We make condition-monitoring equipment for medium-voltage switchgear and sell it to utilities and factories. They want a wheeled inspection robot that patrols the switchgear room and tests cabinet doors without sending staff in.

1. Volume: 120 a year, unchanged for five years. It sells at the upper end of the market; reliability comes before lowest cost, but tooling must pay back at this volume.
2. Size: at most 700 mm wide and 900 mm long. It must turn round in a 1.3 m aisle. Its dock stands under a cable tray, so it may be 1,000 mm high when travelling.
3. Mass: at most 80 kg, so two people can push it up a van ramp.
4. Doors: touch test points 1,000 to 1,700 mm above the floor, on either side, with 100 to 300 mm between robot and door. It must cover the whole height range in 20 s.
5. Touch: carry a probe of up to 0.5 kg and press with no more than 15 N. Doors can be 3 degrees out of square. Our discharge sensor is 40 mm across and 30 mm long.
6. Pictures: take a normal and a thermal picture of the same doors.
7. Driving: at least 0.8 m/s, over 5 mm steps between floor panels.
8. People and trenches: staff may be in the room and trench covers may be open. It must stop in time for both.
9. Power: six hours on a charge at an average of 130 W, from a nominal 24 V system like our other equipment. It charges itself; we will build the dock to suit.
10. Surroundings: dry rooms, 5 to 40 °C. No cable may hang outside, where a door handle could catch it.
11. Service: the battery must come out without removing the main covers.

---

## What the doors ask for

The hardest case is a door 300 mm away with its test point at 1,700 mm. A push of 15 N there gives 25 N m at the floor, and the robot must still fold below 1,000 mm. Cameras and probe both have to rise, so the whole head moves.

## Getting from 1,000 to 1,700 mm

Base, guide overlap, cap and head take about 600 mm below the probe, whatever the stroke.

| Option, sized for 1,700 mm | Result |
|---|---|
| Jointed arm, shoulder at 950 mm | Needs 970 mm of arm to reach 750 up and 616 out; cameras stay low |
| One moving section, 563 mm stroke | Folds to about 1,170 mm: too tall |
| Two, 367 mm each | Folds to about 1,000 mm: no margin |
| Three, 272 mm each | Folds to about 920 mm; sized for 1,870 mm, about 965 mm |
| Four, 250 mm each | Folds to 909 mm; probe axis 872 to 1,872 mm |

I take four. The extra height covers cabinets on base frames, and four sections reach it folded about 55 mm lower than three, which leaves 90 mm under the cable tray. Three sections rise together: a ball screw lifts the first, and two pairs of 2 mm steel ropes lift the next two. The fourth has its own self-locking push rod, which keeps the ropes to two pairs.

The sections are aluminium extrusions, 132 to 104 mm wide, with 4 mm faces for the rails. Each moving one runs on one miniature rail with two carriages. These are only 48 to 58 mm apart, as far as the overlap at full height allows. At the bottom pair, 15 N on a 1.40 m lever gives 21 N m; over 56 mm that is 375 N on each carriage, from the push alone.

Extrusions scatter by up to 0.8 mm. Each section is therefore guided from its near wall, and the collars leave 1.6 mm at the far one.

## Reaching the door, then touching it gently

The hub caps stand 316 mm from the centreline, so the tip must reach 416 to 616 mm. One section with 300 mm of stroke would put its tail and drive about 275 mm behind the pan axis, and reach no further than 616 mm. Two sections of 200 mm end at 176 mm and reach 292 to 692 mm. Drawn in, the tip lies inside the hub caps.

A screw moves the first section. One 1 mm cord pulls the second out and another pulls it back. The probe floats 10 mm on two springs of 0.31 N/mm each. Compressed 12 mm at rest they give 7.4 N; at the end of travel, 22 mm, they give 13.7 N. A switch blocks the outward drive at about 10 N. A rubber bobbin lets the sensor lean 5 degrees.

The guides are acetal. In a 102 mm bore, acetal outgrows aluminium by about 0.29 mm when the head warms by 33 K, so each tail is shimmed to 0.4 mm of sideways play.

Cameras look at right angles to the arm. A pan range of -125 to 215 degrees lets both face either row.

## Tyres that stay on the floor

With rigid drive wheels between four castors, a 5 mm step under the front pair lifts the axle by 5 × 468/600 = 3.9 mm with the castors trailing, and the tyres hang. So the body stands on four castors, and each 200 mm drive wheel sits on a sprung arm with 7 mm of travel up and 14 mm down. Each carries 185 N, which leaves the castors about 220 N at 60 kg, or 300 N at 68 kg.

The arm pivots 120 mm ahead of the axle, so forward braking unloads the tyre. At a friction of 0.5, its load falls to 185/(1 + 0.5 × 100/120) = 131 N. Both tyres then brake with 131 N, and 60 kg stops from 1 m/s in 0.23 m, 68 kg in 0.26 m. With reaction time I allow 0.35 m. The floor sensors look 495 mm ahead of the front castors, and the scanner's field reaches 600 mm.

## Axis by axis

| Axis | Needed | Available |
|---|---|---|
| Wheel | 185 N × 120/89 × 31 mm = 7.8 N m to climb 5 mm, as the edge lies only 89 mm from the arm's pivot | 12 N m, 30 peak |
| Cascade lift | about 460 N at the nut (estimate; the head counts three times) | 0.64 N m × 2 on a 5 mm lead at 0.8: 1,290 N, rated at 1,200 N |
| Top lift | about 105 N (estimate) | 300 N |
| Pan | 15 N sideways × 0.69 m = 10 N m, holding | 15 N m, through the worm |
| Tilt | 170 g at under 38 mm: 0.06 N m | 1 N m |
| Arm | about 160 N with guide friction (estimate) | 250 N |

A ball screw runs back under load, so it has its own brake: 1.5 N m against 460 N × 5 mm/2π = 0.37 N m. It holds even if the belt breaks. Paired angular contact bearings carry the screw, and a 50 × 80 × 13 crossed roller bearing carries the head.

## Materials and processes at 120 a year

| Pieces | Material | Process and what it asks |
|---|---|---|
| Base plate, feet, column base, head plate | 6061 | Laser-cut; threads and fits added afterwards |
| Shells, doors, hatches, brackets | 5052 | Laser-cut; shells and brackets bent |
| Column and arm tubes | 6063 | Extruded, so each has one constant section |
| Swing arms, forks | 6061 | Milled; the arm's seats in one set-up |
| Axles, thrust housing | C45 | Turned |
| Pan gear; pinion | 7075; C45 | Turned, hobbed |
| Collars, arm guides, probe housing | Acetal | Milled |
| Deck | ABS | Vacuum-formed, then routed |
| Plinth, fenders, scanner and head covers | ABS | Moulded; 3 mm walls and draft |
| Bezel, sensor holders | PA12 | Powder-printed; no tool |

Five years make 600 sets, over which the mould tools must be spread. Motors, drives, screws, rails, bearings, castors, battery, computer and sensors are bought.

## Cables that grow by a metre

Three 5 mm cables, for motor power, logic with CAN, and Ethernet, form one coil of 30 mm diameter inside the column. It stacks in a sleeve beside the ball screw and also takes the pan's twist. The probe's flat lead runs over its own roller alongside the return cord, so its loop keeps its length.

## Building and servicing it

Castors and drive modules go under the base plate first. The column is nested from the inside out, roped, and bolted down as a unit; its screw housing is clamped with the column lowered, where the nut has drawn it into line. The lift's motor, belt and brake, the battery, electronics, shells and deck follow, then pan unit, head and arm.

Once its plugs are pulled, behind the rear hatch, and its straps undone, the 340 × 148 × 140 mm battery is raised 12 mm to the sill and leaves lengthwise through a 244 × 148 mm opening in the left flank. Hatches at both ends reach the electronics.

## Check against the brief

1. Volume and cost: processes are chosen for 120 a year; not costed. The moulds are the open question: quotes spread over 600 sets must show that they pay back before they are ordered. The life of ropes, cords and cable coil isn't shown, and needs an endurance test.
2. Size: met as drawn. 632 mm wide, 780 mm long over safety edge and trailing castors, 909 mm high; it turns within 1,114 mm. The low scanner and the folded feet must keep within 700 by 900 mm, and within the 1,300 mm turn.
3. Mass: the working estimate is 60 kg, and a sum over the pieces comes nearer 68 kg. Within 80 kg as drawn, with 12 kg left for the low scanner and the feet; to be weighed with both.
4. Doors: reach met, 872 to 1,872 mm high and 292 to 692 mm out, on both sides. The cascade takes 750/120 = 6.3 s and the top lift 250/20 = 12.5 s; together, 12.5 s. Of the 20 s that leaves 7.5 s to spread the feet first, still to be checked. How far the body leans under the push is to be tested.
5. Touch: springs reach 13.7 N and the sensor leans 5 degrees; contact force with friction and overrun is to be tested. The drives allow for the 0.5 kg probe; how far arm and bobbin sag under it has still to be worked out.
6. Pictures: met, after a quarter turn of the head.
7. Driving: 1 m/s, met; 5 mm steps to be tested.
8. People and trenches: forward, 350 mm of stopping against 495 and 600 mm of warning; to be tested. The scanner sees only about 390 mm above the floor; lower obstacles are left to two front ultrasonic sensors outside the stop circuit and a safety edge 22 mm deep, far less than the stop needs. For someone lying on the floor the target is therefore missed at full speed. A second scanner must go low into the front, less than 200 mm above the floor, and trip the stop circuit 600 mm ahead, as the upper one does: at 80 kg, which the feet may bring, the stop with reaction time grows to 80/(2 × 131) + 0.09 = 0.40 m. Its place beside the safety edge has to be worked out, and it adds to the price. The rear has no safety edge, so reverse is held to 0.1 m/s behind a 300 mm ultrasonic field, and drop sensors at the corners watch for trenches; both to be tested. Over the last 300 mm to the dock the field is muted and the drives push with up to 80 N: that risk to people must be assessed before release.
9. Power: 25.6 V × 40 Ah/130 W = 7.9 h, so a new battery meets six hours. At 80 % of its capacity, the usual end of life, 6.3 h remain, less the loss at 5 °C: the maker's figures must show six hours, or the battery must grow. The robot heads home at 30 %, after 5.5 h with a new battery; the last half hour is return and reserve. With a worn one that comes after 4.4 h, so the 30 % must be lowered as the battery ages. Two contacts behind slots in the rear wall meet the dock.
10. Surroundings: cables run inside the covers or under the base plate, except for 26 mm of a thin lead sheltered under the scanner's hood, where no handle reaches; met. Arm play at both temperature limits is to be tested, and the heat inside the covers at 40 °C worked out against the limits of battery and electronics.
11. Service: met; shells and deck stay on, and the battery's 148 × 140 mm end passes the 244 × 148 mm opening.

Two weak spots remain. Cold and fully out, the tip can be moved about 5 mm to each side (estimate). Whether the test points allow that is a question for the buyer; if not, the guides must change. The castors alone hold the body level up to roughly 20 N m, so a 15 N push at full height can lean it on its wheel springs. Tipping over would take over 100 N m, but the usual stability test, a push of a fifth of the weight at the top, gives 0.2 × 589 N × 1.91 m = 225 N m with the column up: missed. Feet must therefore spread before it rises, to at least 0.2 × 1.91 = 0.38 m from the centre of gravity on every side, and the column must stay down until each foot has found floor, as a trench may lie open beside the robot. The controller must drive only with the column down and the arm at home; as drawn, it still allows 0.3 m/s with the column raised. The feet cost mass, and time at each door; whether they fit in front of the nearest door, 0.416 m from the centreline, is still to be checked.

I haven't drawn the low scanner or the spreading feet into the model below. Both hold up its release, because staff may be in the room.

design.py (build123d, millimetres) builds the pieces and their assembly, and ends with product, the parts list, where each made piece names the folder of its shop programs. Its other words: bodies: what moves as one, the first standing still; joins: how the copies of a body hold; joints: a tree, each at 0 in the pose drawn; stops: copies that meet at the end of a range; couples: gears, screws, belts and cables; rolls: how it runs on the floor; springs: their two ends; cables: drawn only; order: each copy with the way it comes from, and how far; show: about six seconds of the product at work; along: threaded on before the wire is fixed; yearly: how many are made in a year; spec: the ratings, loads, sizes and flows of such a product; drives: what moves each axis; tools: tool points with their payload. Part 1 of 6:

FILE: design.py
"""Switchgear room inspection robot: wheeled base, telescopic column, camera head and telescopic probe arm."""

from contextlib import contextmanager
from math import acos, atan2, cos, degrees, hypot, pi, radians, sin, tan

from build123d import *


UP, DOWN, RIGHT, LEFT, FRONT, REAR = (0, 0, 1), (0, 0, -1), (1, 0, 0), (-1, 0, 0), (0, 1, 0), (0, -1, 0)
SIDES = (1, -1)
CUT = Mode.SUBTRACT


def grid(dx, dy, x=0, y=0):
    """The four corners of a rectangle about x, y."""
    return [(x + i * dx / 2, y + j * dy / 2) for i in SIDES for j in SIDES]


def ring(pcd, count, start=45, x=0, y=0):
    """Points evenly spaced on a pitch circle about x, y."""
    turns = [radians(start + 360 * k / count) for k in range(count)]
    return [(x + pcd / 2 * cos(a), y + pcd / 2 * sin(a)) for a in turns]


def level(points, z):
    return [(x, y, z) for x, y in points]


def moved(points, by):
    return [(x + by[0], y + by[1]) for x, y in points]


# ---- Threads: ISO metric coarse
PITCH = {3: 0.5, 4: 0.7, 5: 0.8, 6: 1.0, 8: 1.25}
TAP_DRILL = {3: 2.5, 4: 3.3, 5: 4.2, 6: 5.0, 8: 6.8}
CLEAR = {3: 3.4, 4: 4.5, 5: 5.5, 6: 6.6, 8: 9.0}
SUNK_HEAD = 2.24  # ISO 10642 head, in diameters
CLINCH_HOLE, TAPPING_PILOT = {3: 4.2, 4: 5.4}, 2.3
SLIP, PRESS, GRIP = 0.03, 0.02, 0.08  # a hole reamed over size takes a pin or ring by hand; one under size, in metal or in acetal, grips it
FLAT = 1  # on shafts, under a set screw

# ---- Mouldings
WALL, DRAFT, EDGE_R = 3, 1, 4.5
LEAN = tan(radians(DRAFT))

# ---- Body
BODY_W, BODY_L, CORNER_R, SHELL_T = 500, 740, 10, 2
SKIRT_Z, SEAM_Z, DECK_Z, DECK_T, DECK_EDGE_R = 110, 319, 325, 3, 5
SIDE_X, END_Y = BODY_W / 2, BODY_L / 2
SHELL_JOINT_Y = 80
STRIP_W, STRIP_H, STRIP_T = 478, 14, 2
HATCH_W, HATCH_Z, HATCH_H, HATCH_T = 278, 171, 132, 1.5
HATCH_SCREWS = [(s * x, z) for s in SIDES for x, z in ((128, 294), (82, 211))]
HATCH_OPENING = (220, 222, 286)  # width, sill, lintel
DOOR, DOOR_OPENING, DOOR_AT = (270, 157), (244, 148), (-160, 234)  # on each flank, for the battery and the fuses
DOOR_SCREWS = grid(258, 130)
FRONT_BUTTON_X, FRONT_BUTTON_Z = 183, 216  # reset and brake release
# Two pairs of floor sensors look down ahead. Their beams meet the floor in the tracks of front castors and tyres, 495 before the castors
FLOOR_X, FLOOR_Z, FLOOR_APART, FLOOR_DIP, FLOOR_SPLAY, FLOOR_WINDOW = 178, 265, 40, 35, 13, 23
FLOOR_BEAMS = {s: Vector(FRONT).rotate(Axis.X, -FLOOR_DIP).rotate(Axis.Y, -s * FLOOR_SPLAY) for s in SIDES}
FLOOR_SENSOR, FLOOR_SEAT = (18, 40), 14  # barrel; its seat lies that far back along the beam
HOLDER, HOLDER_TUBE_D, HOLDER_BOSS, HOLDER_SCREW_Z = (76, 3, 50), 29, (8, 13), 20
SKIRT_STEP_W, SKIRT_STEP_H = 326, 5
CHARGE_X, CHARGE_SLOT_W, CHARGE_SLOT_Z = 138, 13, 148
CHARGE_SCREWS = [(0, 164), (-111, 126), (111, 126)]
CHARGE_BLOCK, CHARGE_BLOCK_Z = (304, 22, 56), 116
CONTACT, CONTACT_Z, CONTACT_SET_BACK = (12, 6, 26), 133, 10
CONTACT_SLEEVE_D, LUG_T, LUG_L = 8, 1, 16  # contact, sleeve, cable lug and spring washer are clamped metal on metal
RANGER_X, RANGER_Z, RANGER_HOLE = 183, 168, 30.5
RAIL_OUT, RAIL_H = 14, 45
SKIRT_RAILS = {"Long skirt rail": (-186, 348, 280), "Short skirt rail": (316, 88, 36)}  # middle, length, screw spacing
RAIL_SCREW_Z = 122
RECESS_W, RECESS_Y, RECESS_L, RECESS_DEPTH = 232, -289, 100, 28
RECESS_FLOOR_W, RECESS_FLOOR_Y, RECESS_FLOOR_L = 208, -296, 62
STOP_AT, POWER_AT, BUTTON_HOLE = (64, -290), (-70, -286), 22.3
ANTENNA_X, ANTENNA_Y, ANTENNA_D, ANTENNA_TOP, ANTENNA_PLUG, SOCKET_HOLE = 178, -316, 24, 555, 34, 16.2

# ---- Frame
BASE_Z, BASE_T, FRAME_T = 142, 6, 3
BASE_TOP = BASE_Z + BASE_T
POST, POST_YS = 20, (-345, 0, 280, 345)
POST_X = SIDE_X - SHELL_T - POST / 2
POST_SCREW_IN, POST_SCREW_ZS = 3, (175, 290)
POST_SCREWS = [(s * (POST_X - POST_SCREW_IN), y) for s in SIDES for y in POST_YS]
BATTERY, BATTERY_Y = (340, 148, 140), -178
BATTERY_SOCKETS = {"load": (0, 272, 36, 16, (8, -8)), "charge": (48, 232, 22, 12, (5, -5)), "data": (-48, 232, 14, 12, (0,))}  # keyed, behind the rear hatch: x, z, width, height, poles
SOCKET_DEPTH, BATTERY_POLE = 12, (5, 7)
BATTERY_STOP, BATTERY_HORN, BATTERY_PLAY, BATTERY_STOP_SCREWS = (17, 168, 6), 14, 0.5, [(9, s * 50) for s in SIDES]
STRAP_X, STRAP_W, STRAP_T, STRAP_FOOT = 136, 34, 3, 22
STRAP_PAD, STRAP_H = 6, BATTERY[2] + 4  # the foam pad is squeezed by a third
STRAP_SCREW_Y = BATTERY[1] / 2 + 18
DROP_SENSORS, DROP_HOLE = grid(426, 690), 12.3
# bought units on the base plate: length, width, height, places, turn
UNITS = {
    "Servo drive": (112, 34, 76, [(150, 175), (-150, 175), (-100, 175)], 90),
    "Computer": (160, 110, 55, [(-75, 303)], 0),
    "Router": (84, 64, 28, [(65, 305)], 90),
    "Safety relay": (76, 45, 95, [(135, 305)], 90),
    "Contactor": (56, 45, 58, [(200, -46)], 90),
    "Fuse block": (80, 44, 36, [(150, 15)], 90),
    "Converter": (70, 60, 30, [(-195, -50)], 90),
    "Breaker": (60, 36, 100, [(0, -315)], 0),
    "Charge guard": (40, 30, 25, [(80, -300)], 90),
    "Main relay": (40, 30, 35, [(155, -303)], 0),
    "Brake release": (90, 36, 45, [(108, 180)], 90),
    "Brake relay": (76, 24, 70, [(198, 170)], 90),
    "Precharge unit": (40, 26, 25, [(135, -53)], 0),
}
UNIT_EAR, TERMINAL_ROW, TERMINAL_PITCH = 7, 15, 4
TERMINALS = {1: ("right torque off", "left torque off", "lift torque off", "rear left ranger", "rear left drop", "right tyre track", "right castor track", "release", "front left drop"),
             -1: ("brake relay", "precharge", "mirror contact", "rear right ranger", "rear right drop", "left tyre track", "left castor track", "front right drop")}  # the safety relay's outer rows
CHASSIS_BOARD, CHASSIS_BOARD_AT, BOARD_T, BOARD_LIFT, BOARD_INSET = (130, 90), (20, 175), 1.6, 6, 5
CHASSIS_PLUGS = {"supply": (56, 0), "main relay": (-57, -28), "display": (-57, 12), "button": (-57, -12),
                 **{name: (15 * k - 30, 37) for k, name in enumerate(("front left ranger", "computer bus", "drive bus", "column bus", "front right ranger"))},
                 **{name: (15 * k - 45, -37) for k, name in enumerate(("battery bus", "rear left ranger", "low limit", "high limit", "lamp", "rear right ranger", "dock"))}}
EDGE_RISER, GROMMET, SMALL_GROMMET = (105, 340), (20, 16), (9, 5)  # hole, bore

# ---- Wheels
WHEEL_D, TYRE_W, RIM_D, AXLE_Y = 200, 44, 170, 130
AXLE_Z, WHEEL_X = WHEEL_D / 2, 238
HUB_W, HUB_WEB, HUB_BOSS_D, HUB_RIM_T = 26, 8, 44, 7
HUB_CAP_D, HUB_CAP_X, HUB_CAP_PCD = 110, 316, 68
ARCH_R, FENDER_R, FENDER_X, FENDER_FLANGE_R = 116, 128, 292, 140
FENDER_SCREWS = [(s * (FENDER_FLANGE_R - 6) * cos(radians(a)), (FENDER_FLANGE_R - 6) * sin(radians(a))) for s in SIDES for a in (35, 75)]
CASTOR_D, CASTOR_TRAIL, CASTOR_H, CASTOR_TURN = 100, 38, 128, -35
REAR_CASTOR, FRONT_CASTOR = (160, -300), (95, 300)  # the body stands on four castors, and the sprung wheels between them drive it
HAND = {1: "right", -1: "left"}
CASTORS = {f"{hand} {name}": (s * x, y) for name, (x, y) in (("castor", REAR_CASTOR), ("front castor", FRONT_CASTOR)) for s, hand in HAND.items()}
CASTOR_HOLES = (75, 45)
CASTOR_BOLTS = [p for at in CASTORS.values() for p in grid(*CASTOR_HOLES, *at)]
# drive module
SWING_X, SWING_T, SWING_HUB, SWING_BAR, SWING_FLOOR = 190, 38, 60, 38, 6
PIVOT_L, SPRING_L, DROOP_L, BUMP_L = 120, 60, 55, 212
SWING_RANGE = (-3.3, 6.9)  # from buffer to buffer; the bump buffer can give 4 more before the arm nears the base plate
PIVOT_D, BUSH_D, BUSH_L, BUSH_FLANGE = 12, 16, 15, 1
FORK_W, FORK_L, FORK_BRIDGE, FORK_PLAY, FORK_SCREW_X, FORK_EYE, FORK_LOCK_X = 60, 30, 16, 0.1, 23, 14, 25
FORK_DOWEL, FORK_DOWEL_X, FORK_DOWEL_HOLE = (5, 16), 12, 5.1  # two of them, pushed forward in the base plate's holes, set each wheel's heading
SWING_MID, PIVOT_Y, SPRING_Y = SWING_X + SWING_T / 2, AXLE_Y + PIVOT_L, AXLE_Y - SPRING_L
WHEEL_BEARING = (20, 47, 14)  # 6204-2RS
FLANGE, FLANGE_PCD, GEARBOX_PILOT, KEEPER_T = 60, 70, 40, 3
AXLE_STUB_D, AXLE_STUB, AXLE_COLLAR_D = 14, (-24, 6), 27
AXLE_SEAT = (WHEEL_X - SWING_X, WHEEL_X - SWING_X + HUB_W - 1)
AXLE_KEYS = [(5, 20, -11, AXLE_STUB_D), (6, 18, 61, WHEEL_BEARING[0])]  # DIN 6885 A: width, length, middle, shaft
CLIP_Z, CLIP_T, CLIP_GROOVE = SWING_T - 2 * WHEEL_BEARING[2], 1.2, 19  # DIN 471, 20
WHEEL_SPRING = {"wire": 2.2, "outer": 22, "active_coils": 9, "free_length": 87, "fitted_length": 60}  # 90 N: 185 N on each wheel leaves 300 N on the castors
CUP_BORE, CUP_D, CUP_FLANGE_D, CUP_PCD, CUP_T = 26, 31, 48, 39.5, 3
CUP_DEPTH = AXLE_Z + SWING_BAR / 2 + WHEEL_SPRING["fitted_length"] - BASE_TOP
DROOP_BUFFER, BUMP_BUFFER = (20, 15), (25, 10)
MOTOR_RISERS = [(s * 60, AXLE_Y - 14) for s in SIDES]

# ---- Plinth and scanner
PLINTH_W, PLINTH_L, PLINTH_RIM, PLINTH_TOP = 240, 262, 10, 500
PLINTH_FLARE = [(10, 228, 250, 20), (20, 204, 234, 20), (42, 180, 218, 16), (75, 168, 208, 12)]  # height, width, length, corner
PLINTH_HEAD = (158, 204, 8)
PLINTH_SCREWS = grid(222, 244)
DISPLAY_W, DISPLAY_H, DISPLAY_Z = 66, 40, 426
LAMP_Y, LAMP_Z, LAMP_D, LAMP_LEAN = -111.2, 360, 12, 17
LAMP_WAY = (0, -cos(radians(LAMP_LEAN)), sin(radians(LAMP_LEAN)))
BEZEL_FOOT, BEZEL_HEAD, BEZEL_TOP, BEZEL_PLAY = (156, 202), (146, 194), 530, 0.75
SCANNER_Y, PEDESTAL_L, PEDESTAL_TOWER, PEDESTAL_TOP = 270, 160, (156, 120), 378
PEDESTAL_SCREWS = grid(212, 132)
SCANNER_D, SCANNER_H, SCANNER_SEAT, SCANNER_PCD = 76, 41, 360, 56
HOOD_D, HOOD_Z, HOOD_TOP = 146, 404, 456
HOOD_LEGS, SLIM_PILLAR_D = [(s * x, y) for x, y in ((30, -44), (54, 16)) for s in SIDES], 8

# ---- Column: section 0 is fixed, 1 to 3 rise in cascade, 4 has its own push rod
TUBE_W = (132, 125, 118, 111, 104)
TUBE_D = (180, 152, 124, 96, 68)
TUBE_TOP = (522, 780, 1026, 1272, 1432)
FACE_T, FLANK_T, TUBE_R, PORT_IN, PORT_BOSS = 4, 2.5, 2, 6.5, (7.5, 6.5)
STAGE_STROKE, STAGE_OUT, TOP_STROKE, TOP_OUT = 250, 234, 250, 60
# Each section is guided from its near wall, so the extrusions' scatter of 0.8 gathers at the far wall: 1.6 between two tubes, 1.2 at a collar or a foot.
COLLAR_T, COLLAR_LIP, COLLAR_PLAY, COLLAR_FAR_PLAY = 8, 3, 0.9, 1.6
CAP_W, CAP_D, CAP_Z, CAP_PLATE_T = 116, 80, 1342, 10
CAP_SCREWS = [(0, 1405), (0, 1381), (-30, 1350), (30, 1350)]
RAIL_X = (None, -45, 31, -24, 0)
RAIL_L, RAIL_PITCH, RAIL_W, RAIL_T = 350, 20, 9, 6.5  # MGN9
# inside the column
COLUMN_BASE, COLUMN_BOLTS = (176, 204, 10), [(s * 77, y) for s in SIDES for y in (-91, 0, 91)]
COLUMN_Z, FOOT_T = BASE_TOP + COLUMN_BASE[2], 8
TUBE_HOME = (COLUMN_Z, 174, 196, 218, 226)
TUBE_Z = [z + min(n, 3) * STAGE_OUT + (n == 4) * TOP_OUT for n, z in enumerate(TUBE_HOME)]
RAIL_Z = [z + 1 for z in TUBE_Z]
RAIL_HOLES = [5 + k * RAIL_PITCH for k in range(18)]
CARRIAGE, CARRIAGE_HOLES, CARRIAGE_SINK = (20, 10, 40), (15, 16), 0.5  # MGN9H
ROPE_D, SHEAVE_PCD, SHEAVE_X, SHEAVE_DROP, SHEAVE_W = 2, 32, 26, 18.5, 5  # the collar, 1 over the sheave, keeps the rope in its groove
SHEAVE_BEARING = (5, 13, 4)  # 695-ZZ
ROPE_IN, ROPE_OUT = SHEAVE_X - SHEAVE_PCD / 2, SHEAVE_X + SHEAVE_PCD / 2
ROPE_Y = [d / 2 - FACE_T - 4.5 for d in TUBE_D]
ROPE_STUD, ROPE_ACCESS = (15.5, 5, 14), 14  # thread below and above the plate's top, swage; the ropes are matched from under the robot, with the column down
TAB_W, TAB_L = 34, 8  # 2 clear of the far wall
STOP_BLOCK, STOP_SCREWS = (12, 8, 24), (6, 18)
STOP_Z = [TUBE_Z[n + 1] + (STAGE_STROKE - STAGE_OUT if n < 3 else TOP_STROKE - TOP_OUT) for n in range(4)]
CARRIAGE_ZS = [(TUBE_TOP[n] - CARRIAGE[2] / 2 - 0.5, STOP_Z[n] + CARRIAGE[2] / 2 + 1.5) for n in range(4)]  # as far apart as the overlap allows
LIMIT_SWITCH, LIMIT_X, LIMIT_GAP = (8, 6, 26), 42, 1  # on the near wall, where the carriages keep the gap within 0.4
LIMIT_ZS = (TUBE_HOME[1] + 2, STOP_Z[0] - 8)
LIFT_BUFFERS = [(s * 45, s * 35) for s in SIDES]
COIL_AT, COIL_CABLE, COIL_D, COIL_TURNS, COIL_CABLES = (22, -6), 5, 30, 26, ring(8, 3, 0)  # three cables, bonded side by side in one coil
SLEEVE_D, SLEEVE_T, SLEEVE_L, SLEEVE_FLARE = 40, 1.5, 466, 5  # the coil stacks in it, away from the ball screw
SEAT_BORE, SEAT_TIGHT, SEAT_D, SEAT_FLOOR, SEAT_FLANGE_T, SEAT_FLAT = 39.5, 0.06, 46, 2, 6, 23.5  # the sleeve is pressed into a flanged seat, down to its floor
GUIDE_BORE, GUIDE_D, GUIDE_FLANGE, GUIDE_SCREWS = 45, 50, (68, 4), ring(59, 2, 90)
SCREW_AT, SCREW_D, SCREW_LEAD, SCREW_TOP, NUT_D, NUT_PCD = (-21, 19), 16, 5, 472, 28, 38  # SFU1605
NUT_SCREWS = [(NUT_PCD / 2 * cos(radians(a)), NUT_PCD / 2 * sin(radians(a))) for a in (45, 90, 135, 225, 270, 315)]
THRUST_BEARING, THRUST_Z = (12, 28, 8), 146  # 7001, a pair
THRUST_D, THRUST_FLANGE_T, THRUST_FLAT, THRUST_COVER_T, THRUST_COVER_SCREWS = 36, 4, 25, 3, ring(40, 4)
THRUST_FLOAT, THRUST_WASHER = 1.2, (12, 1.6)  # the housing can shift that far each way, until it is clamped in line with the nut
MOUNT_D, MOUNT_PCD = 66, 56  # the flanges of thrust housing and sleeve seat, whose flats face each other
MOUNT_TURN = degrees(atan2(COIL_AT[1] - SCREW_AT[1], COIL_AT[0] - SCREW_AT[0]))
THRUST_SCREWS, SEAT_SCREWS = ring(MOUNT_PCD, 3, MOUNT_TURN + 180, *SCREW_AT), ring(MOUNT_PCD, 3, MOUNT_TURN, *COIL_AT)
LIFT_MOTOR_X, MOTOR_PLATE, MOTOR_PLATE_BOLTS, MOTOR_PILOT = -131, (76, 110, 6), (50, 90), 50
LIFT_BELT_Z, LIFT_BELT_W, LIFT_TEETH, LIFT_PITCH = 114, 9, (20, 40), 5
BELT_SPAN, BELT_TURN = hypot(SCREW_AT[0] - LIFT_MOTOR_X, SCREW_AT[1]), degrees(atan2(SCREW_AT[1], SCREW_AT[0] - LIFT_MOTOR_X))
BRAKE, BRAKE_HUB, BRAKE_PCD = (56, 26), (18, 20), 48  # on the screw itself, so that it holds without belt and pulleys: 1.5 N m against 0.37
BRAKE_PLATE, BRAKE_SPACER, BRAKE_SPAN = (112, 60, 5), (15, 35), 92
BRAKE_HOLE, BRAKE_WASHER = 8.5, (15, 5)  # the plate shifts on its screws, to follow the ball screw wherever that is clamped
BRAKE_Z, BRAKE_POSTS = BASE_Z - BRAKE_SPACER[1] - BRAKE_PLATE[2], ring(BRAKE_SPAN, 2, BELT_TURN, *SCREW_AT)
GUARD_X, GUARD_HALF, GUARD_Z, GUARD_T, GUARD_FOOT = (-172, 135), 57, 72, 1.5, 25
GUARD_SCREWS = grid(230, 152)
CABLE_RISER = (110, 0)
PUSH_ROD_AT, PUSH_ROD_D, PUSH_ROD_L, PUSH_ROD_SCREWS = (-31, -9), 34, 400, ring(20, 2, 0)

# ---- Head
PAN_Z = TUBE_TOP[4] + CAP_PLATE_T
NECK_D, NECK_TOP_D, NECK_GAP, NECK_RIM_Z, NECK_BLEND = 131, 172, 1, 1456, 35
HEAD_Z, HEAD_TOP, HEAD_Y, HEAD_R = 1494, 1669, (-60, 108), 5
HEAD_X, HEAD_TOP_X = (-88, 108), (-101, 120)  # the flare ends at the cover's seam
LUG_X, LUG_Z, LUG_Y = 60, 1470, 40
LUG_PLUG_AT, LUG_PLUG_HOLE = (-30, 1490), 6  # the pan gear is greased through it
BOX_Y, BOX_TOP, BOX_X, BOX_TOP_X, BOX_R = (-172, -59), 1610, (-112, 100), (-123, 110), 20
HEAD_SEAM_Z = 1602
LENS_X, LENS_Z, LENS_HOLE, WINDOW = -6, 1557, 16, (22, 1.5)
# inside the head
PAN_BEARING, PAN_BEARING_Z = (50, 80, 13), 1462  # RB5013
NIP = 0.2  # left under gear and clamp ring, so that their screws squeeze the bearing's rings
PAN_D, PAN_FLOOR, PAN_BORE, PAN_FOOT_PCD, GEAR_PCD = 100, 7, 26, 56, 90
LABYRINTH = (NECK_D - 2 * WALL - 2 * NECK_GAP, 6)  # the flange that closes the neck
PAN_RANGE = (-125, 215)  # the probe meets the right row of cabinets at 0 and the left at 180; the cameras face them at -90 and 90
PAN_STOP_R, PAN_STOP_SLEEVE = 43, (7, 4)  # two posts meet just past its ends, before the cables wind up
HEAD_STOP, GEAR_STOP = (0, -PAN_STOP_R), ring(2 * PAN_STOP_R, 1, sum(PAN_RANGE) / 2 + 90)[0]
PAN_CABLES = list(zip(ring(11, 4, -45), (COIL_CABLE, COIL_CABLE, COIL_CABLE, 3)))
GEAR_SPIGOT, GEAR_BOSS, ENCODER_RING = 2, 1, (100, 114, 2)  # the spigot centres the gear in the bearing's seat, and the boss the encoder ring
GEAR_Z, GEAR_W, GEAR_BORE, MODULE, GEAR_TEETH, PINION_TEETH, BACKLASH = PAN_BEARING_Z + PAN_BEARING[2] + GEAR_SPIGOT, 10, 73, 1, 120, 30, 0.08
PINION_X, PINION_HUB, PINION_BORE, PAN_MOTOR_PILOT = MODULE * (GEAR_TEETH + PINION_TEETH) / 2, (18, 8), 8, 14
SPINDLE_D, SPINDLE_PILOT, SPINDLE_PCD, CLAMP_PCD, CLAMP_T = 58, 34, 46, 38, 6
TUB_PAD = (10, 1)
PLATE_Z, PLATE_T, PLATE_X, PLATE_Y = HEAD_Z + WALL + TUB_PAD[1], 6, (-82, 100), (-166, 101)
PLATE_TOP = PLATE_Z + PLATE_T
PILLAR_D, PILLARS = 12, grid(96, 132)
TUB_SCREWS = grid(132, 76, y=-108) + [(s * 40, 94) for s in SIDES]
COVER_BOSSES, COVER_PILLARS = ([(x, y) for x in (-30, 60)] for y in (-68, 66))
PAN_MOTOR_SCREWS = grid(28, 40, y=9)
ENCODER_Y, ENCODER_SCREW_X = -53, 9
HEAD_BOARD, HEAD_BOARD_AT = (110, 56), (-54, 0)
HEAD_PLUGS = {"push rod": (-34, 21), "arm": (-14, 21), "pan": (6, 21), "home": (23, 21), "float": (37, 21),
              "tilt": (-38, -21), "pan encoder": (-23, -21), "12 V": (-9, -21), "lamp rail": (4, -21), "motor rail": (19, -21), "column": (36, -21)}
BRIDGE_AT = (-4, -9)  # each motor bridge, from its plug
THERMAL_PAD = (60, 14)  # leads the three bridges' heat from the board into the head plate
HEAD_UNITS = {"Discharge module": (56, 40, 24, [(-55, -115)], 90), "Network switch": (56, 36, 18, [(25, -96)], 0)}
# Camera, thermal camera and lamp tilt together about their pupils, side by side behind tall windows in the far face
EYES = {"Camera": (-20, 30, 30, 14), "Thermal camera": (10, 28, 28, 18), "Work lamp": (33, 14, 28, 12)}  # x, width, height, lens
PANES = {"Camera window": (EYES["Camera"][0], 24), "Thermal window": (EYES["Thermal camera"][0], 24), "Lamp window": (EYES["Work lamp"][0], 12)}  # x, clear width
PANE_H, PANE_LAP = 50, 2  # clear for 50 degrees up and down: the tilt and half the field of view
TILT_Y, CRADLE_T, CRADLE_H, CRADLE_X, CRADLE_BACK, HORN_PCD, EYE_SCREW_ZS = 92, 2, 20, (-38, 41), 38, 13, (-6, 6)
SERVO_X, SERVO_L, SERVO_SCREW_ZS, BRACKET_SCREW_XS = CRADLE_X[0] - 5, 36, (-24, 4), (14, 28)
BRACKET_X, BRACKET_W = SERVO_X - SERVO_L - CRADLE_T, 18
LENS_Y = -161  # of the fixed camera, which looks along the aisle
LENS_BRACKET_Y = LENS_Y + CRADLE_BACK + CRADLE_T / 2
BRACKET_SCREWS = [(BRACKET_X + x, TILT_Y) for x in BRACKET_SCREW_XS], [(LENS_X, LENS_BRACKET_Y - x) for x in BRACKET_SCREW_XS]

# ---- Arm: tube 0 is fixed in the head, 1 and 2 extend together, 3 floats
ARM_Z, ARM_H = 1634, (62, 52, 43, 34)
ARM_W, ARM_T, ARM_R = (108, 90, 72, 54), (3, 2.5, 2.5, 2), 3
ARM_STROKE, ARM_OUT, FLOAT = 200, 150, 10
ARM_MOUTH = (124, 282, 437, 520)
ARM_TAIL = (-148, -126 + ARM_OUT, -104 + 2 * ARM_OUT, 325)
MOUTH_T, MOUTH_LIP = 4, 1
COVER_X, COVER_Y, COVER_T = (-176, -102), 100, 2.5
PROBE_X, PROBE_L, PROBE_W, PROBE_H, PROBE_CHAMFER, TIP_X = ARM_MOUTH[3], 60, 84, 62, 5, 592
PROBE_SCREW_X, PROBE_BACK_CHAMFER = 46, 3
# inside the arm
SPIGOT, TAIL_T, PLUG_PLAY = 12, (None, 10, 8, 8), 0.15  # spigots are milled to suit each lot of tube
# Each guide bears on two lands: toward the rear, and where the weight presses. Opposite them it leaves room for the tubes' scatter,
# which two screws take up at a mouth, and four shimmed acetal pads at a tail.
LAND_PLAY, BUSH_ROOM, GUIDE_SCREW_L = 0.05, (0.55, 0.35), 4
PAD_D, PAD_T, PAD_PEG, PAD_HOLE, PAD_SHIM, PAD_IN = 8, 1.2, (4, 4.5), 3.9, 0.5, (15, 7)
TAIL_PLAY = 0.2  # at both flanks of a tail and under it: in the warm head the acetal grows more than its tube
FLANGE_ROOM = PAD_SHIM + PAD_T + TAIL_PLAY
TAIL_SPIGOT, ARM_SCREW_IN, FLANK_THREAD = 10, 6, 9
TRAY_T, TRAY_X, TRAY_Y, TRAY_SCREWS, DRIVER_HOLE = 5, (-85, 100), 74, grid(100, 80, x=-5), 10
TRAY_Z = ARM_Z - ARM_H[0] / 2 - TRAY_T
END_PLATE_T, END_BOSS_W, END_SCREW_Y = 8, 48, 16
ARM_BEARING = (8, 16, 5)  # 688-ZZ
ARM_KEEPER, ARM_KEEPER_SCREWS = (34, 3), ring(25, 3, 0)
ARM_SPACER, ARM_NUT, ARM_THREAD = (10.5, 3.5), (16, 5.3), (0.75, 8)  # the nut clamps both inner rings against the screw's shoulder; thread: pitch, length
ARM_SHAFT_D, ARM_PULLEY_L, ARM_MOTOR_PILOT, BELT_TAKE_UP = 6, 15, 16, 1  # the motor slides that far each way
ARM_MOTOR_Y, ARM_MOTOR_PCD, ARM_PULLEY_TEETH, ARM_PITCH = 80, 26, 30, 2
LEAD_D, LEAD_PITCH, LEAD_TIP, LEAD_NUT, LEAD_NUT_PCD = 10, 2, 88, (30, 5, 15, 20), 24
CORD_D, CORD_PCD, CORD_SHEAVE_D, CORD_SHEAVE_W, CORD_PIN_D = 1, 18, 20, 4, 5  # stainless cord of 7 x 49 wires, as are the column's ropes
RETURN_X, RETURN_Y, RETURN_Z, DOWEL_Z, DOWEL_L = -11, 39, 7, -23, 50
RIBBON, RIBBON_Z, RIBBON_HOLE, RIBBON_GRIP_Y, ROLLER_W = (0.8, 5.6), -9, 8, 27.5, 8  # the probe's lead is flat, and has a roller of its own
OUT_SHEAVE_IN, OUT_CORD_Y = 24, -40
BULKHEAD_X, BULKHEAD_T, FLOAT_BOLT_D, LEAD_WAY = 283, 10, 5, 13
FLOAT_BOLTS, FLOAT_SWITCH_AT, PROBE_LEAD_AT = [(19, 6), (-19, -6)], (-17, 9), (19, -8)
FLOAT_SPRING = {"wire": 0.6, "outer": 8, "active_coils": 9, "free_length": 36, "fitted_length": 24}  # the pair gives 7.4 N at rest, 10.4 at the switch
TEV_D, TEV_L, TEV_PLAY, TEV_LEAD_Y, TEV_LEAD_HOLE = 40, 30, 3, 10.5, 7
SWIVEL, SWIVEL_PLATE, SWIVEL_WEB, SWIVEL_RANGE = (15, 10), 1.5, 6, 5
MIC_D, MIC_L, MIC_SEAT, MIC_Y, MIC_DEPTH = 8, 8, 10, 30, 14
COVER_SCREW_ZS = (-18, 18)
HOME_SWITCH_AT, HOME_TARGET_AT, LEAD_ENTRY_X = (-31, -12), (-31, -4), 88
ARM_STOP_X = ARM_TAIL[1] + ARM_STROKE - ARM_OUT


# ---- Features that many pieces share
DRILLED = []  # the holes of the piece that is being built, for the machinist


def place(point, way=UP, x=None):
    """A place whose z axis points along way."""
    x = x or (FRONT if abs(Vector(way).X) > 0.9 else RIGHT)
    return Location(Plane(point, x_dir=x, z_dir=way))


def about(size, middle=0):
    return middle - size / 2, middle + size / 2


def block(xs, ys, zs, r=0, along="z", mode=Mode.ADD):
    """A block between the given limits; its edges along one axis are rounded."""
    (u0, u1), (v0, v1), (w0, w1) = (sorted(span) for span in {"z": (xs, ys, zs), "x": (ys, zs, xs), "y": (zs, xs, ys)}[along])
    with BuildSketch({"z": Plane.XY, "x": Plane.YZ, "y": Plane.ZX}[along].offset(w0)) as outline:
        with Locations(((u0 + u1) / 2, (v0 + v1) / 2)):
            RectangleRounded(u1 - u0, v1 - v0, r) if r else Rectangle(u1 - u0, v1 - v0)
    return extrude(outline.sketch, w1 - w0, mode=mode)


def rounds(points, way, d, length, mode=Mode.ADD):
    """Cylinders that start at the points and run along way."""
    with Locations(*[place(p, way) for p in points]):
        Cylinder(d / 2, length, align=(Align.CENTER, Align.CENTER, Align.MIN), mode=mode)


def wells(points, d, length, mode=CUT):
    """Upright cones that start with that diameter at the points and widen by the draft."""
    with Locations(*points):
        Cone(d / 2, d / 2 + LEAN * length, length, align=(Align.CENTER, Align.CENTER, Align.MIN), mode=mode)


def drafted(xs, ys, zs, r, mode=Mode.ADD):
    """A block with those limits at its foot, whose sides lean in by the draft."""
    with BuildSketch(Plane.XY.offset(zs[0])) as foot:
        with Locations((sum(xs) / 2, sum(ys) / 2)):
            RectangleRounded(xs[1] - xs[0], ys[1] - ys[0], r) if r else Rectangle(xs[1] - xs[0], ys[1] - ys[0])
    extrude(foot.sketch, zs[1] - zs[0], taper=DRAFT, mode=mode)


def within(span, t):
    return span[0] + t, span[1] - t


def shelled(form, t=WALL):
    """The skin between a piece's outer form and that form a wall further in."""
    add(form(0))
    add(form(t), mode=CUT)


def holes(points, way, d, depth, sink=0, fit=False):
    """Holes drilled from the points along way; sink is a countersink's diameter; a fit is reamed or bored."""
    rounds(points, way, d, depth, CUT)
    if sink:
        with Locations(*[place(p, way) for p in points]):
            Cone(sink / 2, d / 2, (sink - d) / 2, align=(Align.CENTER, Align.CENTER, Align.MIN), mode=CUT)
    DRILLED.extend({"at": p, "way": way, "d": d, "depth": depth, "sink": sink, "fit": fit} for p in points)


def drill_point(point, way, d):
    """The cone that a 118 degree drill leaves in the floor of a hole."""
    with Locations(place(point, way)):
        Cone(d / 2, 0, d / 2 / tan(radians(59)), align=(Align.CENTER, Align.CENTER, Align.MIN), mode=CUT)


def sunk(points, way, m, depth, below=0):
    """Holes for countersunk screws, whose heads lie that far below the face."""
    holes(points, way, CLEAR[m], depth, sink=SUNK_HEAD * m + 2 * below)


def tapped(points, way, m, depth, blind=False):
    """Tapped holes; a blind one is drilled three pitches deeper than its thread."""
    rounds(points, way, m, depth, CUT)
    drilled = depth + 3 * PITCH[m] * blind
    if blind:
        rounds(points, way, TAP_DRILL[m], drilled, CUT)
    DRILLED.extend({"at": p, "way": way, "d": TAP_DRILL[m], "depth": drilled, "tap": m, "thread": depth, "blind": blind} for p in points)


def turned(profile, mode=Mode.ADD, radii=()):
    """A body of revolution about z from (diameter, z) corners, with a radius for each if given."""
    with BuildSketch(Plane.XZ) as half:
        with BuildLine():
            Polyline(*[(d / 2, z) for d, z in profile], close=True)
        make_face()
        for (d, z), r in zip(profile, radii):
            if r:
                fillet(half.vertices().sort_by_distance((d / 2, z, 0))[0], r)
    revolve(half.sketch, Axis.Z, mode=mode)


def steps(z, *runs, bore=0):
    """The profile of a stepped round part that starts at z: (diameter, length) for each step."""
    profile = [(bore, z)]
    for d, length in runs:
        profile += [(d, z), (d, z := z + length)]
    return profile + [(bore, z)]


def prism(plane, corners, length, radii=None, mode=Mode.ADD):
    """A polygon, with a radius for each corner if given, drawn out along the plane's normal."""
    with BuildSketch(plane) as outline:
        with BuildLine():
            Polyline(*corners, close=True)
        make_face()
        for corner, r in zip(corners, radii or ()):
            if r:
                fillet(outline.vertices().sort_by_distance((*corner, 0))[0], r)
    return extrude(outline.sketch, length, dir=plane.z_dir, mode=mode)


def lofted(rows, y=0, ruled=True, mode=Mode.ADD):
    """A loft through level rounded rectangles: (height, width, length, corner[, y])."""
    sections = []
    for z, w, length, r, *shift in rows:
        with BuildSketch(Plane.XY.offset(z)) as section:
            with Locations((0, shift[0] if shift else y)):
                RectangleRounded(w, length, r)
        sections.append(section.sketch)
    loft(sections, ruled=ruled, mode=mode)


def folded(line, t, r, span, plane=Plane.XY):
    """Sheet of thickness t, bent square to inside radius r along a centre line in the plane."""
    runs = [(Vector(b) - Vector(a)).normalized() for a, b in zip(line, line[1:])]
    corners, radii = [], []
    for side in SIDES:
        for point, before, after in list(zip(line, [Vector()] + runs, runs + [Vector()]))[::side]:
            corner, turn = Vector(point) + Vector(UP).cross(before + after) * side * t / 2, before.cross(after).Z * side
            corners.append((corner.X, corner.Y))
            radii.append(r if turn > 0.5 else r + t if turn < -0.5 else 0)
    prism(plane.offset(span[0]), corners, span[1] - span[0], radii)


def slots(points, way, along, length, width, depth, mode=CUT):
    """Round-ended slots, or keys, of that overall length."""
    for p in points:
        with BuildSketch(Plane(p, x_dir=along, z_dir=way)) as outline:
            SlotOverall(length, width)
        extrude(outline.sketch, depth, dir=way, mode=mode)


def toothed(teeth, width):
    """A spur gear with 20 degree involute teeth; one tooth lies on +x."""
    pitch = MODULE * teeth / 2
    base, root, tip = pitch * cos(radians(20)), pitch - 1.25 * MODULE, pitch + MODULE
    involute = lambda r: tan(a := acos(min(base / r, 1))) - a
    half = lambda r: (pi * MODULE / 2 - BACKLASH) / (2 * pitch) + involute(pitch) - involute(r)
    polar = lambda r, a: (r * cos(a), r * sin(a))
    with BuildSketch() as outline:
        with BuildLine():
            for k in range(teeth):
                a, b = 2 * pi * k / teeth, 2 * pi * (k + 1) / teeth
                rise, fall = ([polar(r, a + s * half(r)) for r in (root, pitch, tip)] for s in (-1, 1))
                ThreePointArc(*rise)
                Line(rise[2], fall[2])
                ThreePointArc(*fall[::-1])
                Line(fall[0], polar(root, b - half(root)))
        make_face()
    extrude(outline.sketch, width, dir=UP)


def ears(length, places, turn):
    """The screw places of boxed units."""
    reach = length / 2 + UNIT_EAR
    return [(x + s * reach * cos(radians(turn)), y + s * reach * sin(radians(turn))) for x, y in places for s in SIDES]


def board_holes(size, x=0, y=0):
    return grid(size[0] - 2 * BOARD_INSET, size[1] - 2 * BOARD_INSET, x, y)


def ports(n):
    """The screw ports in the corners of column section n."""
    return grid(TUBE_W[n] - 2 * PORT_IN, TUBE_D[n] - 2 * PORT_IN)


def arm_bore(n, play=0):
    """The y and z limits of the inside of arm tube n, less a play on each side."""
    return about(ARM_W[n] - 2 * ARM_T[n] - 2 * play), about(ARM_H[n] - 2 * ARM_T[n] - 2 * play)


# ---- Frame
BATTERY_BOLTS = [(s * (BATTERY[0] / 2 + x), BATTERY_Y + y) for s in SIDES for x, y in BATTERY_STOP_SCREWS]


def make_base_plate():
    top = lambda points: level(points, BASE_T)
    with BuildPart() as plate:
        block(about(BODY_W - 2 * SHELL_T - 1), about(BODY_L - 2 * SHELL_T - 1), (0, BASE_T), CORNER_R)
        block(about(CHARGE_BLOCK[0] + 6), (-END_Y - 10, -END_Y + CHARGE_BLOCK[1] + 12), (0, BASE_T), 4, mode=CUT)
        block(about(FLANGE + 10, LIFT_MOTOR_X), about(FLANGE + 4), (0, BASE_T), 4, mode=CUT)
        screw, coil = Vector(SCREW_AT), Vector(COIL_AT)
        for end, width in ((coil, SEAT_D + 4), *[(Vector(p), THRUST_WASHER[0] + 5) for p in THRUST_SCREWS]):
            slots([(screw + end) / 2], UP, end - screw, (end - screw).length + width, width, BASE_T)
        for s in SIDES:
            block((s * (WHEEL_X - 4), s * (SIDE_X + 10)), about(WHEEL_D + 6, AXLE_Y), (0, BASE_T), 4, mode=CUT)
            slots([(s * ROPE_OUT, (ROPE_Y[1] + ROPE_Y[2]) / 2, 0)], UP, FRONT, ROPE_Y[1] - ROPE_Y[2] + ROPE_ACCESS, ROPE_ACCESS, BASE_T)
            holes(top([(s * SWING_MID + k * FORK_SCREW_X, PIVOT_Y) for k in SIDES]), DOWN, CLEAR[6], BASE_T)
            holes(level([(s * SWING_MID + k * FORK_DOWEL_X, PIVOT_Y) for k in SIDES], 0), UP, FORK_DOWEL_HOLE, BASE_T, sink=FORK_DOWEL[0] + 1, fit=True)
            tapped(top([(s * SWING_MID, PIVOT_Y + y) for y in (DROOP_L, -BUMP_L)]), DOWN, 6, BASE_T)
            holes(top([(s * SWING_MID, SPRING_Y)]), DOWN, CUP_BORE, BASE_T)
            tapped(top(ring(CUP_PCD, 2, 90, s * SWING_MID, SPRING_Y)), DOWN, 4, BASE_T)
        holes(top(POST_SCREWS), DOWN, CLEAR[5], BASE_T)
        sunk(top(CASTOR_BOLTS), DOWN, 6, BASE_T)
        holes(top(COLUMN_BOLTS), DOWN, CLEAR[8], BASE_T)
        holes(top(DROP_SENSORS), DOWN, DROP_HOLE, BASE_T)
        holes(top(MOTOR_RISERS + [CABLE_RISER]), DOWN, GROMMET[0], BASE_T)
        holes(top([EDGE_RISER]), DOWN, SMALL_GROMMET[0], BASE_T)
        tapped(top(grid(*MOTOR_PLATE_BOLTS, LIFT_MOTOR_X) + BRAKE_POSTS + BATTERY_BOLTS + grid(2 * STRAP_X, 2 * STRAP_SCREW_Y, y=BATTERY_Y)), DOWN, 5, BASE_T)
        tapped(top(GUARD_SCREWS + [p for length, _, _, places, turn in UNITS.values() for p in ears(length, places, turn)]), DOWN, 4, BASE_T)
        tapped(top(board_holes(CHASSIS_BOARD, *CHASSIS_BOARD_AT)), DOWN, 3, BASE_T)
    return plate.part


def make_post():
    height = SEAM_Z - BASE_TOP
    with BuildPart() as post:
        block(about(POST), about(POST), (0, height))
        tapped([(-POST_SCREW_IN, 0, 0)], UP, 5, 13, blind=True)
        tapped([(-POST_SCREW_IN, 0, height)], DOWN, 4, 12, blind=True)
        tapped([(POST / 2, 0, z - BASE_TOP) for z in POST_SCREW_ZS], LEFT, 4, 10, blind=True)
    return post.part


DECK_SCREWS = PLINTH_SCREWS + [(x, y + SCANNER_Y) for x, y in PEDESTAL_SCREWS]


def make_top_frame():
    top = lambda points: level(points, FRAME_T)
    with BuildPart() as frame:
        block(about(BODY_W - 12), about(BODY_L - 12), (0, FRAME_T), 5)
        block(about(TUBE_W[0] + 12), about(TUBE_D[0] + 42), (0, FRAME_T), 4, mode=CUT)
        block(about(RECESS_W + 24), about(RECESS_L + 22, RECESS_Y), (0, FRAME_T), 12, mode=CUT)
        block(about(170), about(110, SCANNER_Y), (0, FRAME_T), 12, mode=CUT)
        for s in SIDES:
            for ys in ((-210, -20), (20, 170), (195, 335)):
                block((s * 135, s * 218), ys, (0, FRAME_T), 12, mode=CUT)
            block(about(220), (s * 142, s * (210 if s < 0 else 185)), (0, FRAME_T), 12, mode=CUT)
            holes(top([(s * ANTENNA_X, ANTENNA_Y)]), DOWN, SOCKET_HOLE, FRAME_T)
        sunk(top(POST_SCREWS), DOWN, 4, FRAME_T)
        holes(top(DECK_SCREWS), DOWN, CLINCH_HOLE[4], FRAME_T)
    return frame.part


STRAP_LINE = [(s * (BATTERY[1] / 2 + 1.5 * STRAP_T + out), z + STRAP_T / 2) for s, out, z in
              ((-1, STRAP_FOOT, 0), (-1, 0, 0), (-1, 0, STRAP_H), (1, 0, STRAP_H), (1, 0, 0), (1, STRAP_FOOT, 0))]


def make_battery_strap():
    with BuildPart() as strap:
        folded(STRAP_LINE, STRAP_T, STRAP_T, about(STRAP_W))
        holes([(s * STRAP_SCREW_Y, 0, 0) for s in SIDES], FRONT, CLEAR[5], STRAP_T)
    return strap.part


def make_battery_stop():
    """It takes one end of the battery and both of its corners, and lies below the door's sill."""
    w, length, t = BATTERY_STOP
    with BuildPart() as stop:
        block((-BATTERY_HORN, w), about(length), (0, t), 4)
        block((-2 * BATTERY_HORN, BATTERY_PLAY), about(BATTERY[1] + 2 * BATTERY_PLAY), (0, t), 6, mode=CUT)
        sunk(level(BATTERY_STOP_SCREWS, t), DOWN, 5, t)
    return stop.part


def make_board(size):
    with BuildPart() as board:
        block(about(size[0]), about(size[1]), (0, BOARD_T))
        holes(level(board_holes(size), BOARD_T), DOWN, 3.2, BOARD_T)
    return board.part


def make_chassis_board():
    return make_board(CHASSIS_BOARD)


def make_head_board():
    return make_board(HEAD_BOARD)


# ---- Body
def shell_line(end):
    """The centre line of the shell at that end (1 front, -1 rear); the two meet over the wheel."""
    x, y = SIDE_X - SHELL_T / 2, end * (END_Y - SHELL_T / 2)
    return [(-x, SHELL_JOINT_Y + end * 0.25), (-x, y), (x, y), (x, SHELL_JOINT_Y + end * 0.25)]

def shell_sheet(end):
    mine = lambda y: (y - SHELL_JOINT_Y) * end > 0
    folded(shell_line(end), SHELL_T, CORNER_R - SHELL_T, (0, SEAM_Z - SKIRT_Z))
    rounds([(-SIDE_X, AXLE_Y, AXLE_Z - SKIRT_Z)], RIGHT, 2 * ARCH_R, BODY_W, CUT)
    for s in SIDES:
        side = lambda points: [(s * SIDE_X, y, z - SKIRT_Z) for y, z in points if mine(y)]
        holes(side((y, z) for y in POST_YS for z in POST_SCREW_ZS), (-s, 0, 0), CLEAR[4], SHELL_T)
        holes(side((y + k * apart / 2, RAIL_SCREW_Z) for y, _, apart in SKIRT_RAILS.values() for k in SIDES), (-s, 0, 0), CLEAR[4], SHELL_T)
        holes(side((AXLE_Y + y, AXLE_Z + z) for y, z in FENDER_SCREWS), (-s, 0, 0), CLINCH_HOLE[4], SHELL_T)
    holes([(s * RANGER_X, end * END_Y, RANGER_Z - SKIRT_Z) for s in SIDES], (0, -end, 0), RANGER_HOLE, SHELL_T)
    block(about(HATCH_OPENING[0]), (end * END_Y, end * (END_Y - SHELL_T)), [z - SKIRT_Z for z in HATCH_OPENING[1:]], 6, "y", CUT)
    holes([(x, end * END_Y, z - SKIRT_Z) for x, z in HATCH_SCREWS], (0, -end, 0), CLINCH_HOLE[3], SHELL_T)


def make_rear_shell():
    wall = (-END_Y, -END_Y + SHELL_T)
    with BuildPart() as shell:
        shell_sheet(-1)
        block(about(BODY_W), about(DOOR_OPENING[0], DOOR_AT[0]), about(DOOR_OPENING[1], DOOR_AT[1] - SKIRT_Z), 4, "x", CUT)
        block(about(SKIRT_STEP_W), wall, (-10, SKIRT_STEP_H), 4, "y", CUT)
        for s in SIDES:
            block(about(CHARGE_SLOT_W, s * CHARGE_X), wall, (-10, CHARGE_SLOT_Z - SKIRT_Z), 3, "y", CUT)
            holes([(s * SIDE_X, y, z - SKIRT_Z) for y, z in moved(DOOR_SCREWS, DOOR_AT)], (-s, 0, 0), CLINCH_HOLE[3], SHELL_T)
        holes([(x, -END_Y, z - SKIRT_Z) for x, z in CHARGE_SCREWS], FRONT, CLEAR[3], SHELL_T)
    return shell.part


def make_front_shell():
    with BuildPart() as shell:
        shell_sheet(1)  # with a hatch for computer and drives
        holes([(s * FRONT_BUTTON_X, END_Y, FRONT_BUTTON_Z - SKIRT_Z) for s in SIDES], REAR, BUTTON_HOLE, SHELL_T)
        holes([(0, END_Y, 22)], REAR, 8, SHELL_T)  # safety edge lead
        holes([(s * FLOOR_X + k * FLOOR_APART / 2, END_Y, FLOOR_Z - SKIRT_Z) for s in SIDES for k in SIDES], REAR, FLOOR_WINDOW, SHELL_T)
        holes([(x, END_Y, z - SKIRT_Z) for x, z in grid(2 * FLOOR_X, 2 * HOLDER_SCREW_Z, y=FLOOR_Z)], REAR, CLEAR[3], SHELL_T)
    return shell.part


FLOOR_SEATS = {s: Vector(s * FLOOR_APART / 2, 0, 0) - beam * FLOOR_SEAT for s, beam in FLOOR_BEAMS.items()}


def make_sensor_holder():
    """It aims a pair of floor sensors through their windows; y = 0 lies on the inside of the front shell."""
    w, t, height = HOLDER
    bosses = [(0, 0, s * HOLDER_SCREW_Z) for s in SIDES]
    with BuildPart() as holder:
        for s, beam in FLOOR_BEAMS.items():
            rounds([FLOOR_SEATS[s] - beam * t], beam, HOLDER_TUBE_D, 2 * FLOOR_SEAT + t)
        split(bisect_by=Plane.XZ)
        block(about(w), (-t, 0), about(height), 8, "y")
        rounds(bosses, REAR, *HOLDER_BOSS)
        rounds(bosses, REAR, TAPPING_PILOT, HOLDER_BOSS[1], CUT)
        for s, beam in FLOOR_BEAMS.items():
            rounds([FLOOR_SEATS[s]], beam, FLOOR_WINDOW, 2 * FLOOR_SEAT, CUT)
            rounds([FLOOR_SEATS[s]], -beam, FLOOR_SENSOR[0] + 0.4, t, CUT)
    return holder.part


def make_hatch():
    with BuildPart() as hatch:
        block(about(HATCH_W), (0, HATCH_H), (0, HATCH_T), 3)
        holes([(x, z - HATCH_Z, HATCH_T) for x, z in HATCH_SCREWS], DOWN, CLEAR[3], HATCH_T)
    return hatch.part


def make_side_door():
    with BuildPart() as door:
        block(about(DOOR[0]), about(DOOR[1]), (0, HATCH_T), 3)
        holes(level(DOOR_SCREWS, HATCH_T), DOWN, CLEAR[3], HATCH_T)
    return door.part


def make_seam_strip():
    with BuildPart() as strip:
        block(about(STRIP_W), about(STRIP_H), (0, STRIP_T), 5)
    return strip.part


SKIRT_RAIL_SECTION = [(0, 0), (RAIL_OUT - 2, 0), (RAIL_OUT, 2), (RAIL_OUT, 14), (2, RAIL_H), (0, RAIL_H)]


def make_skirt_rail(name):
    _, length, apart = SKIRT_RAILS[name]
    with BuildPart() as rail:
        prism(Plane.XY.offset(-length / 2), SKIRT_RAIL_SECTION, length)
        tapped([(0, RAIL_SCREW_Z - SKIRT_Z, s * apart / 2) for s in SIDES], RIGHT, 4, 7.5, blind=True)
    return rail.part


def make_long_skirt_rail():
    return make_skirt_rail("Long skirt rail")


def make_short_skirt_rail():
    return make_skirt_rail("Short skirt rail")


def deck_form(inside, depth):
    """The deck's outer form, or that much inside it, down to a depth below its top at z = 0."""
    slope = lambda top, floor: inside * (hypot(top - floor, RECESS_DEPTH) - (top - floor)) / RECESS_DEPTH
    side = slope(RECESS_W / 2, RECESS_FLOOR_W / 2)
    far = slope(RECESS_Y + RECESS_L / 2, RECESS_FLOOR_Y + RECESS_FLOOR_L / 2)
    near = slope(RECESS_L / 2 - RECESS_Y, RECESS_FLOOR_L / 2 - RECESS_FLOOR_Y)
    row = lambda z, w, length, y: (z - inside, w + 2 * side, length + far + near, 12 + inside, y + (far - near) / 2)
    with BuildPart() as form:
        block(about(BODY_W - 2 * inside), about(BODY_L - 2 * inside), (-depth, -inside), CORNER_R - inside)
        fillet(form.edges().group_by(Axis.Z)[-1], DECK_EDGE_R - inside)
        lofted([row(-RECESS_DEPTH, RECESS_FLOOR_W, RECESS_FLOOR_L, RECESS_FLOOR_Y), row(0, RECESS_W, RECESS_L, RECESS_Y)], mode=CUT)
        fillet(form.faces().sort_by(Axis.Z)[-1].inner_wires()[0].edges(), 6 - inside)
        fillet(form.faces().filter_by(Plane.XY).sort_by(Axis.Z)[1].edges(), 3 + inside)
    return form.part


def make_deck():
    lip, depth = DECK_Z - SEAM_Z, RECESS_DEPTH + 12
    outer, inner = deck_form(0, depth), deck_form(DECK_T, depth)
    with BuildPart() as deck:
        add(outer)
        add(inner, mode=CUT)
        with BuildSketch(Plane.XY.offset(-depth)):
            Rectangle(BODY_W + 2, BODY_L + 2)
            Rectangle(BODY_W - 20, BODY_L - 20, mode=CUT)
        extrude(amount=depth - lip, mode=CUT)
        block(about(TUBE_W[0] + 12), about(TUBE_D[0] + 42), (-DECK_T, 0), 7, mode=CUT)
        holes(level(DECK_SCREWS, 0), DOWN, CLEAR[4], DECK_T)
        holes([(s * ANTENNA_X, ANTENNA_Y, 0) for s in SIDES], DOWN, ANTENNA_D, DECK_T)
        holes([(0, SCANNER_Y - 25, 0)], DOWN, 56, DECK_T)
        holes(level([STOP_AT, POWER_AT], -RECESS_DEPTH), DOWN, BUTTON_HOLE, DECK_T)
    return deck.part


def plinth_form(t):
    inset = lambda z, w, length, r: (z, w - 1.8 * t, length - 1.8 * t, r - 0.9 * t)
    flare = [inset(z - t * (0.6 if z > PLINTH_RIM else 1), *size) for z, *size in PLINTH_FLARE]
    with BuildPart() as form:
        drafted(about(PLINTH_W - 2 * t), about(PLINTH_L - 2 * t), (0, PLINTH_RIM - t), 14 - t)
        fillet(form.edges().group_by(Axis.Z)[-1], EDGE_R - t)
        lofted(flare, ruled=False)
        lofted([flare[-1], inset(PLINTH_TOP - DECK_Z - t, *PLINTH_HEAD)])
        wells(level(PLINTH_SCREWS, WALL - t), 8.4 + 1.6 * t, 2 * PLINTH_RIM)
    return form.part


DISPLAY_WINDOW = about(DISPLAY_W - 5), (-PLINTH_L, -TUBE_D[0] / 2), about(DISPLAY_H - 5, DISPLAY_Z - DECK_Z)


def plinth_moulding():
    height = PLINTH_TOP - DECK_Z
    with BuildPart() as plinth:
        shelled(plinth_form)
        block(about(TUBE_W[0] + 2 * COLLAR_LIP + 2), about(TUBE_D[0] + 2 * COLLAR_LIP + 2), (height - WALL, height), 4, mode=CUT)
        block(*DISPLAY_WINDOW, 2, "y", CUT)
        rounds(level(PLINTH_SCREWS, 0), UP, CLEAR[4], WALL, CUT)
    return plinth.part


def make_plinth():
    with BuildPart() as plinth:
        add(plinth_moulding())
        holes([tuple(Vector(0, LAMP_Y, LAMP_Z - DECK_Z) + Vector(LAMP_WAY))], tuple(-Vector(LAMP_WAY)), LAMP_D + 0.1, 2 * WALL)
    return plinth.part


def make_plinth_bezel():
    height = BEZEL_TOP - PLINTH_TOP
    with BuildPart() as bezel:
        lofted([(0, *BEZEL_FOOT, 6), (height - 1, *BEZEL_HEAD, 6), (height, BEZEL_HEAD[0] - 2, BEZEL_HEAD[1] - 2, 5)])
        block(about(TUBE_W[0] + 2 * (COLLAR_LIP + BEZEL_PLAY)), about(TUBE_D[0] + 2 * (COLLAR_LIP + BEZEL_PLAY)), (0, height), 3, mode=CUT)
    return bezel.part


def pedestal_form(t):
    w, length = PEDESTAL_TOWER
    with BuildPart() as form:
        lofted([(0, w + 34 - 2 * t, length + 18 - 2 * t, 20 - t), (PEDESTAL_TOP - DECK_Z - t, w - 2 * t, length - 2 * t, 20 - t)])
        wells([(0, 0, SCANNER_SEAT - DECK_Z - t)], SCANNER_D + 1 + 2 * t, SCANNER_H)
        fillet(form.edges().group_by(Axis.Z)[-1], EDGE_R - t)
    return form.part


def make_scanner_pedestal():
    height, seat = PEDESTAL_TOP - DECK_Z, SCANNER_SEAT - DECK_Z
    with BuildPart() as pedestal:
        drafted(about(PLINTH_W), about(PEDESTAL_L), (0, WALL), 14)
        shelled(pedestal_form)
        rounds(level(ring(SCANNER_PCD, 4), seat), DOWN, CLEAR[3], WALL, CUT)
        rounds([(0, -15, seat)], DOWN, 12, WALL, CUT)
        rounds(level(HOOD_LEGS, height), DOWN, CLEAR[3], WALL, CUT)
        rounds([(0, HOOD_LEGS[0][1] - 5, height)], DOWN, 7, WALL, CUT)
        rounds(level(PEDESTAL_SCREWS, 0), UP, CLEAR[4], WALL, CUT)
    return pedestal.part


def cap_form(d, height, r, t):
    turned([(0, 0), (d - 2 * t, 0), (d - 2 * t - 2 * LEAN * (height - t), height - t), (0, height - t)])
    fillet(edges().filter_by(GeomType.CIRCLE).sort_by(Axis.Z)[-1], r - t)


def hood_form(t):
    with BuildPart() as form:
        cap_form(HOOD_D, HOOD_TOP - HOOD_Z, 8, t)
    return form.part


def make_scanner_hood():
    with BuildPart() as hood:
        shelled(hood_form)
        rounds(level(HOOD_LEGS, HOOD_TOP - HOOD_Z), DOWN, CLEAR[3], WALL, CUT)
    return hood.part


def make_round_pillar(d, height, m):
    with BuildPart() as pillar:
        rounds([(0, 0, 0)], UP, d, height)
        tapped([(0, 0, 0)], UP, m, 3 * m, blind=True)
        tapped([(0, 0, height)], DOWN, m, 3 * m, blind=True)
    return pillar.part


HOOD_PILLAR = (SLIM_PILLAR_D, HOOD_TOP - WALL - PEDESTAL_TOP)


def make_hood_pillar():
    return make_round_pillar(*HOOD_PILLAR, 3)


FENDER_SILL = Plane((0, SKIRT_Z - AXLE_Z, 0), z_dir=(0, 1, -3 * LEAN))  # leans as a shut-off face of the mould


def fender_form(t):
    d, out = 2 * (FENDER_R - t), FENDER_X - SIDE_X - t
    with BuildPart() as form:
        turned([(0, 0), (d, 0), (d - 4, out), (0, out)])
        fillet(form.edges().filter_by(GeomType.CIRCLE).sort_by(Axis.Z)[-1], 5 - t)
    return form.part


def make_fender():
    with BuildPart() as fender:
        rounds([(0, 0, 0)], UP, 2 * FENDER_FLANGE_R, WALL)
        shelled(fender_form)
        rounds([(0, 0, 0)], UP, 2 * FENDER_R - 44, FENDER_X - SIDE_X, CUT)
        split(bisect_by=FENDER_SILL)
        rounds(level(FENDER_SCREWS, 0), UP, CLEAR[4], WALL, CUT)
    return fender.part


def hub_cap_form(t):
    height = HUB_CAP_X - WHEEL_X - HUB_W
    with BuildPart() as form:
        cap_form(HUB_CAP_D, height, 12, t)
        wells(level(ring(HUB_CAP_PCD, 3, 90), WALL - t), 9 + 1.4 * t, height)
        fillet([e for wire in form.faces().sort_by(Axis.Z)[-1].inner_wires() for e in wire.edges()], EDGE_R - t)
    return form.part


def make_hub_cap():
    with BuildPart() as cap:
        shelled(hub_cap_form)
        rounds(level(ring(HUB_CAP_PCD, 3, 90), 0), UP, CLEAR[4], WALL, CUT)
    return cap.part
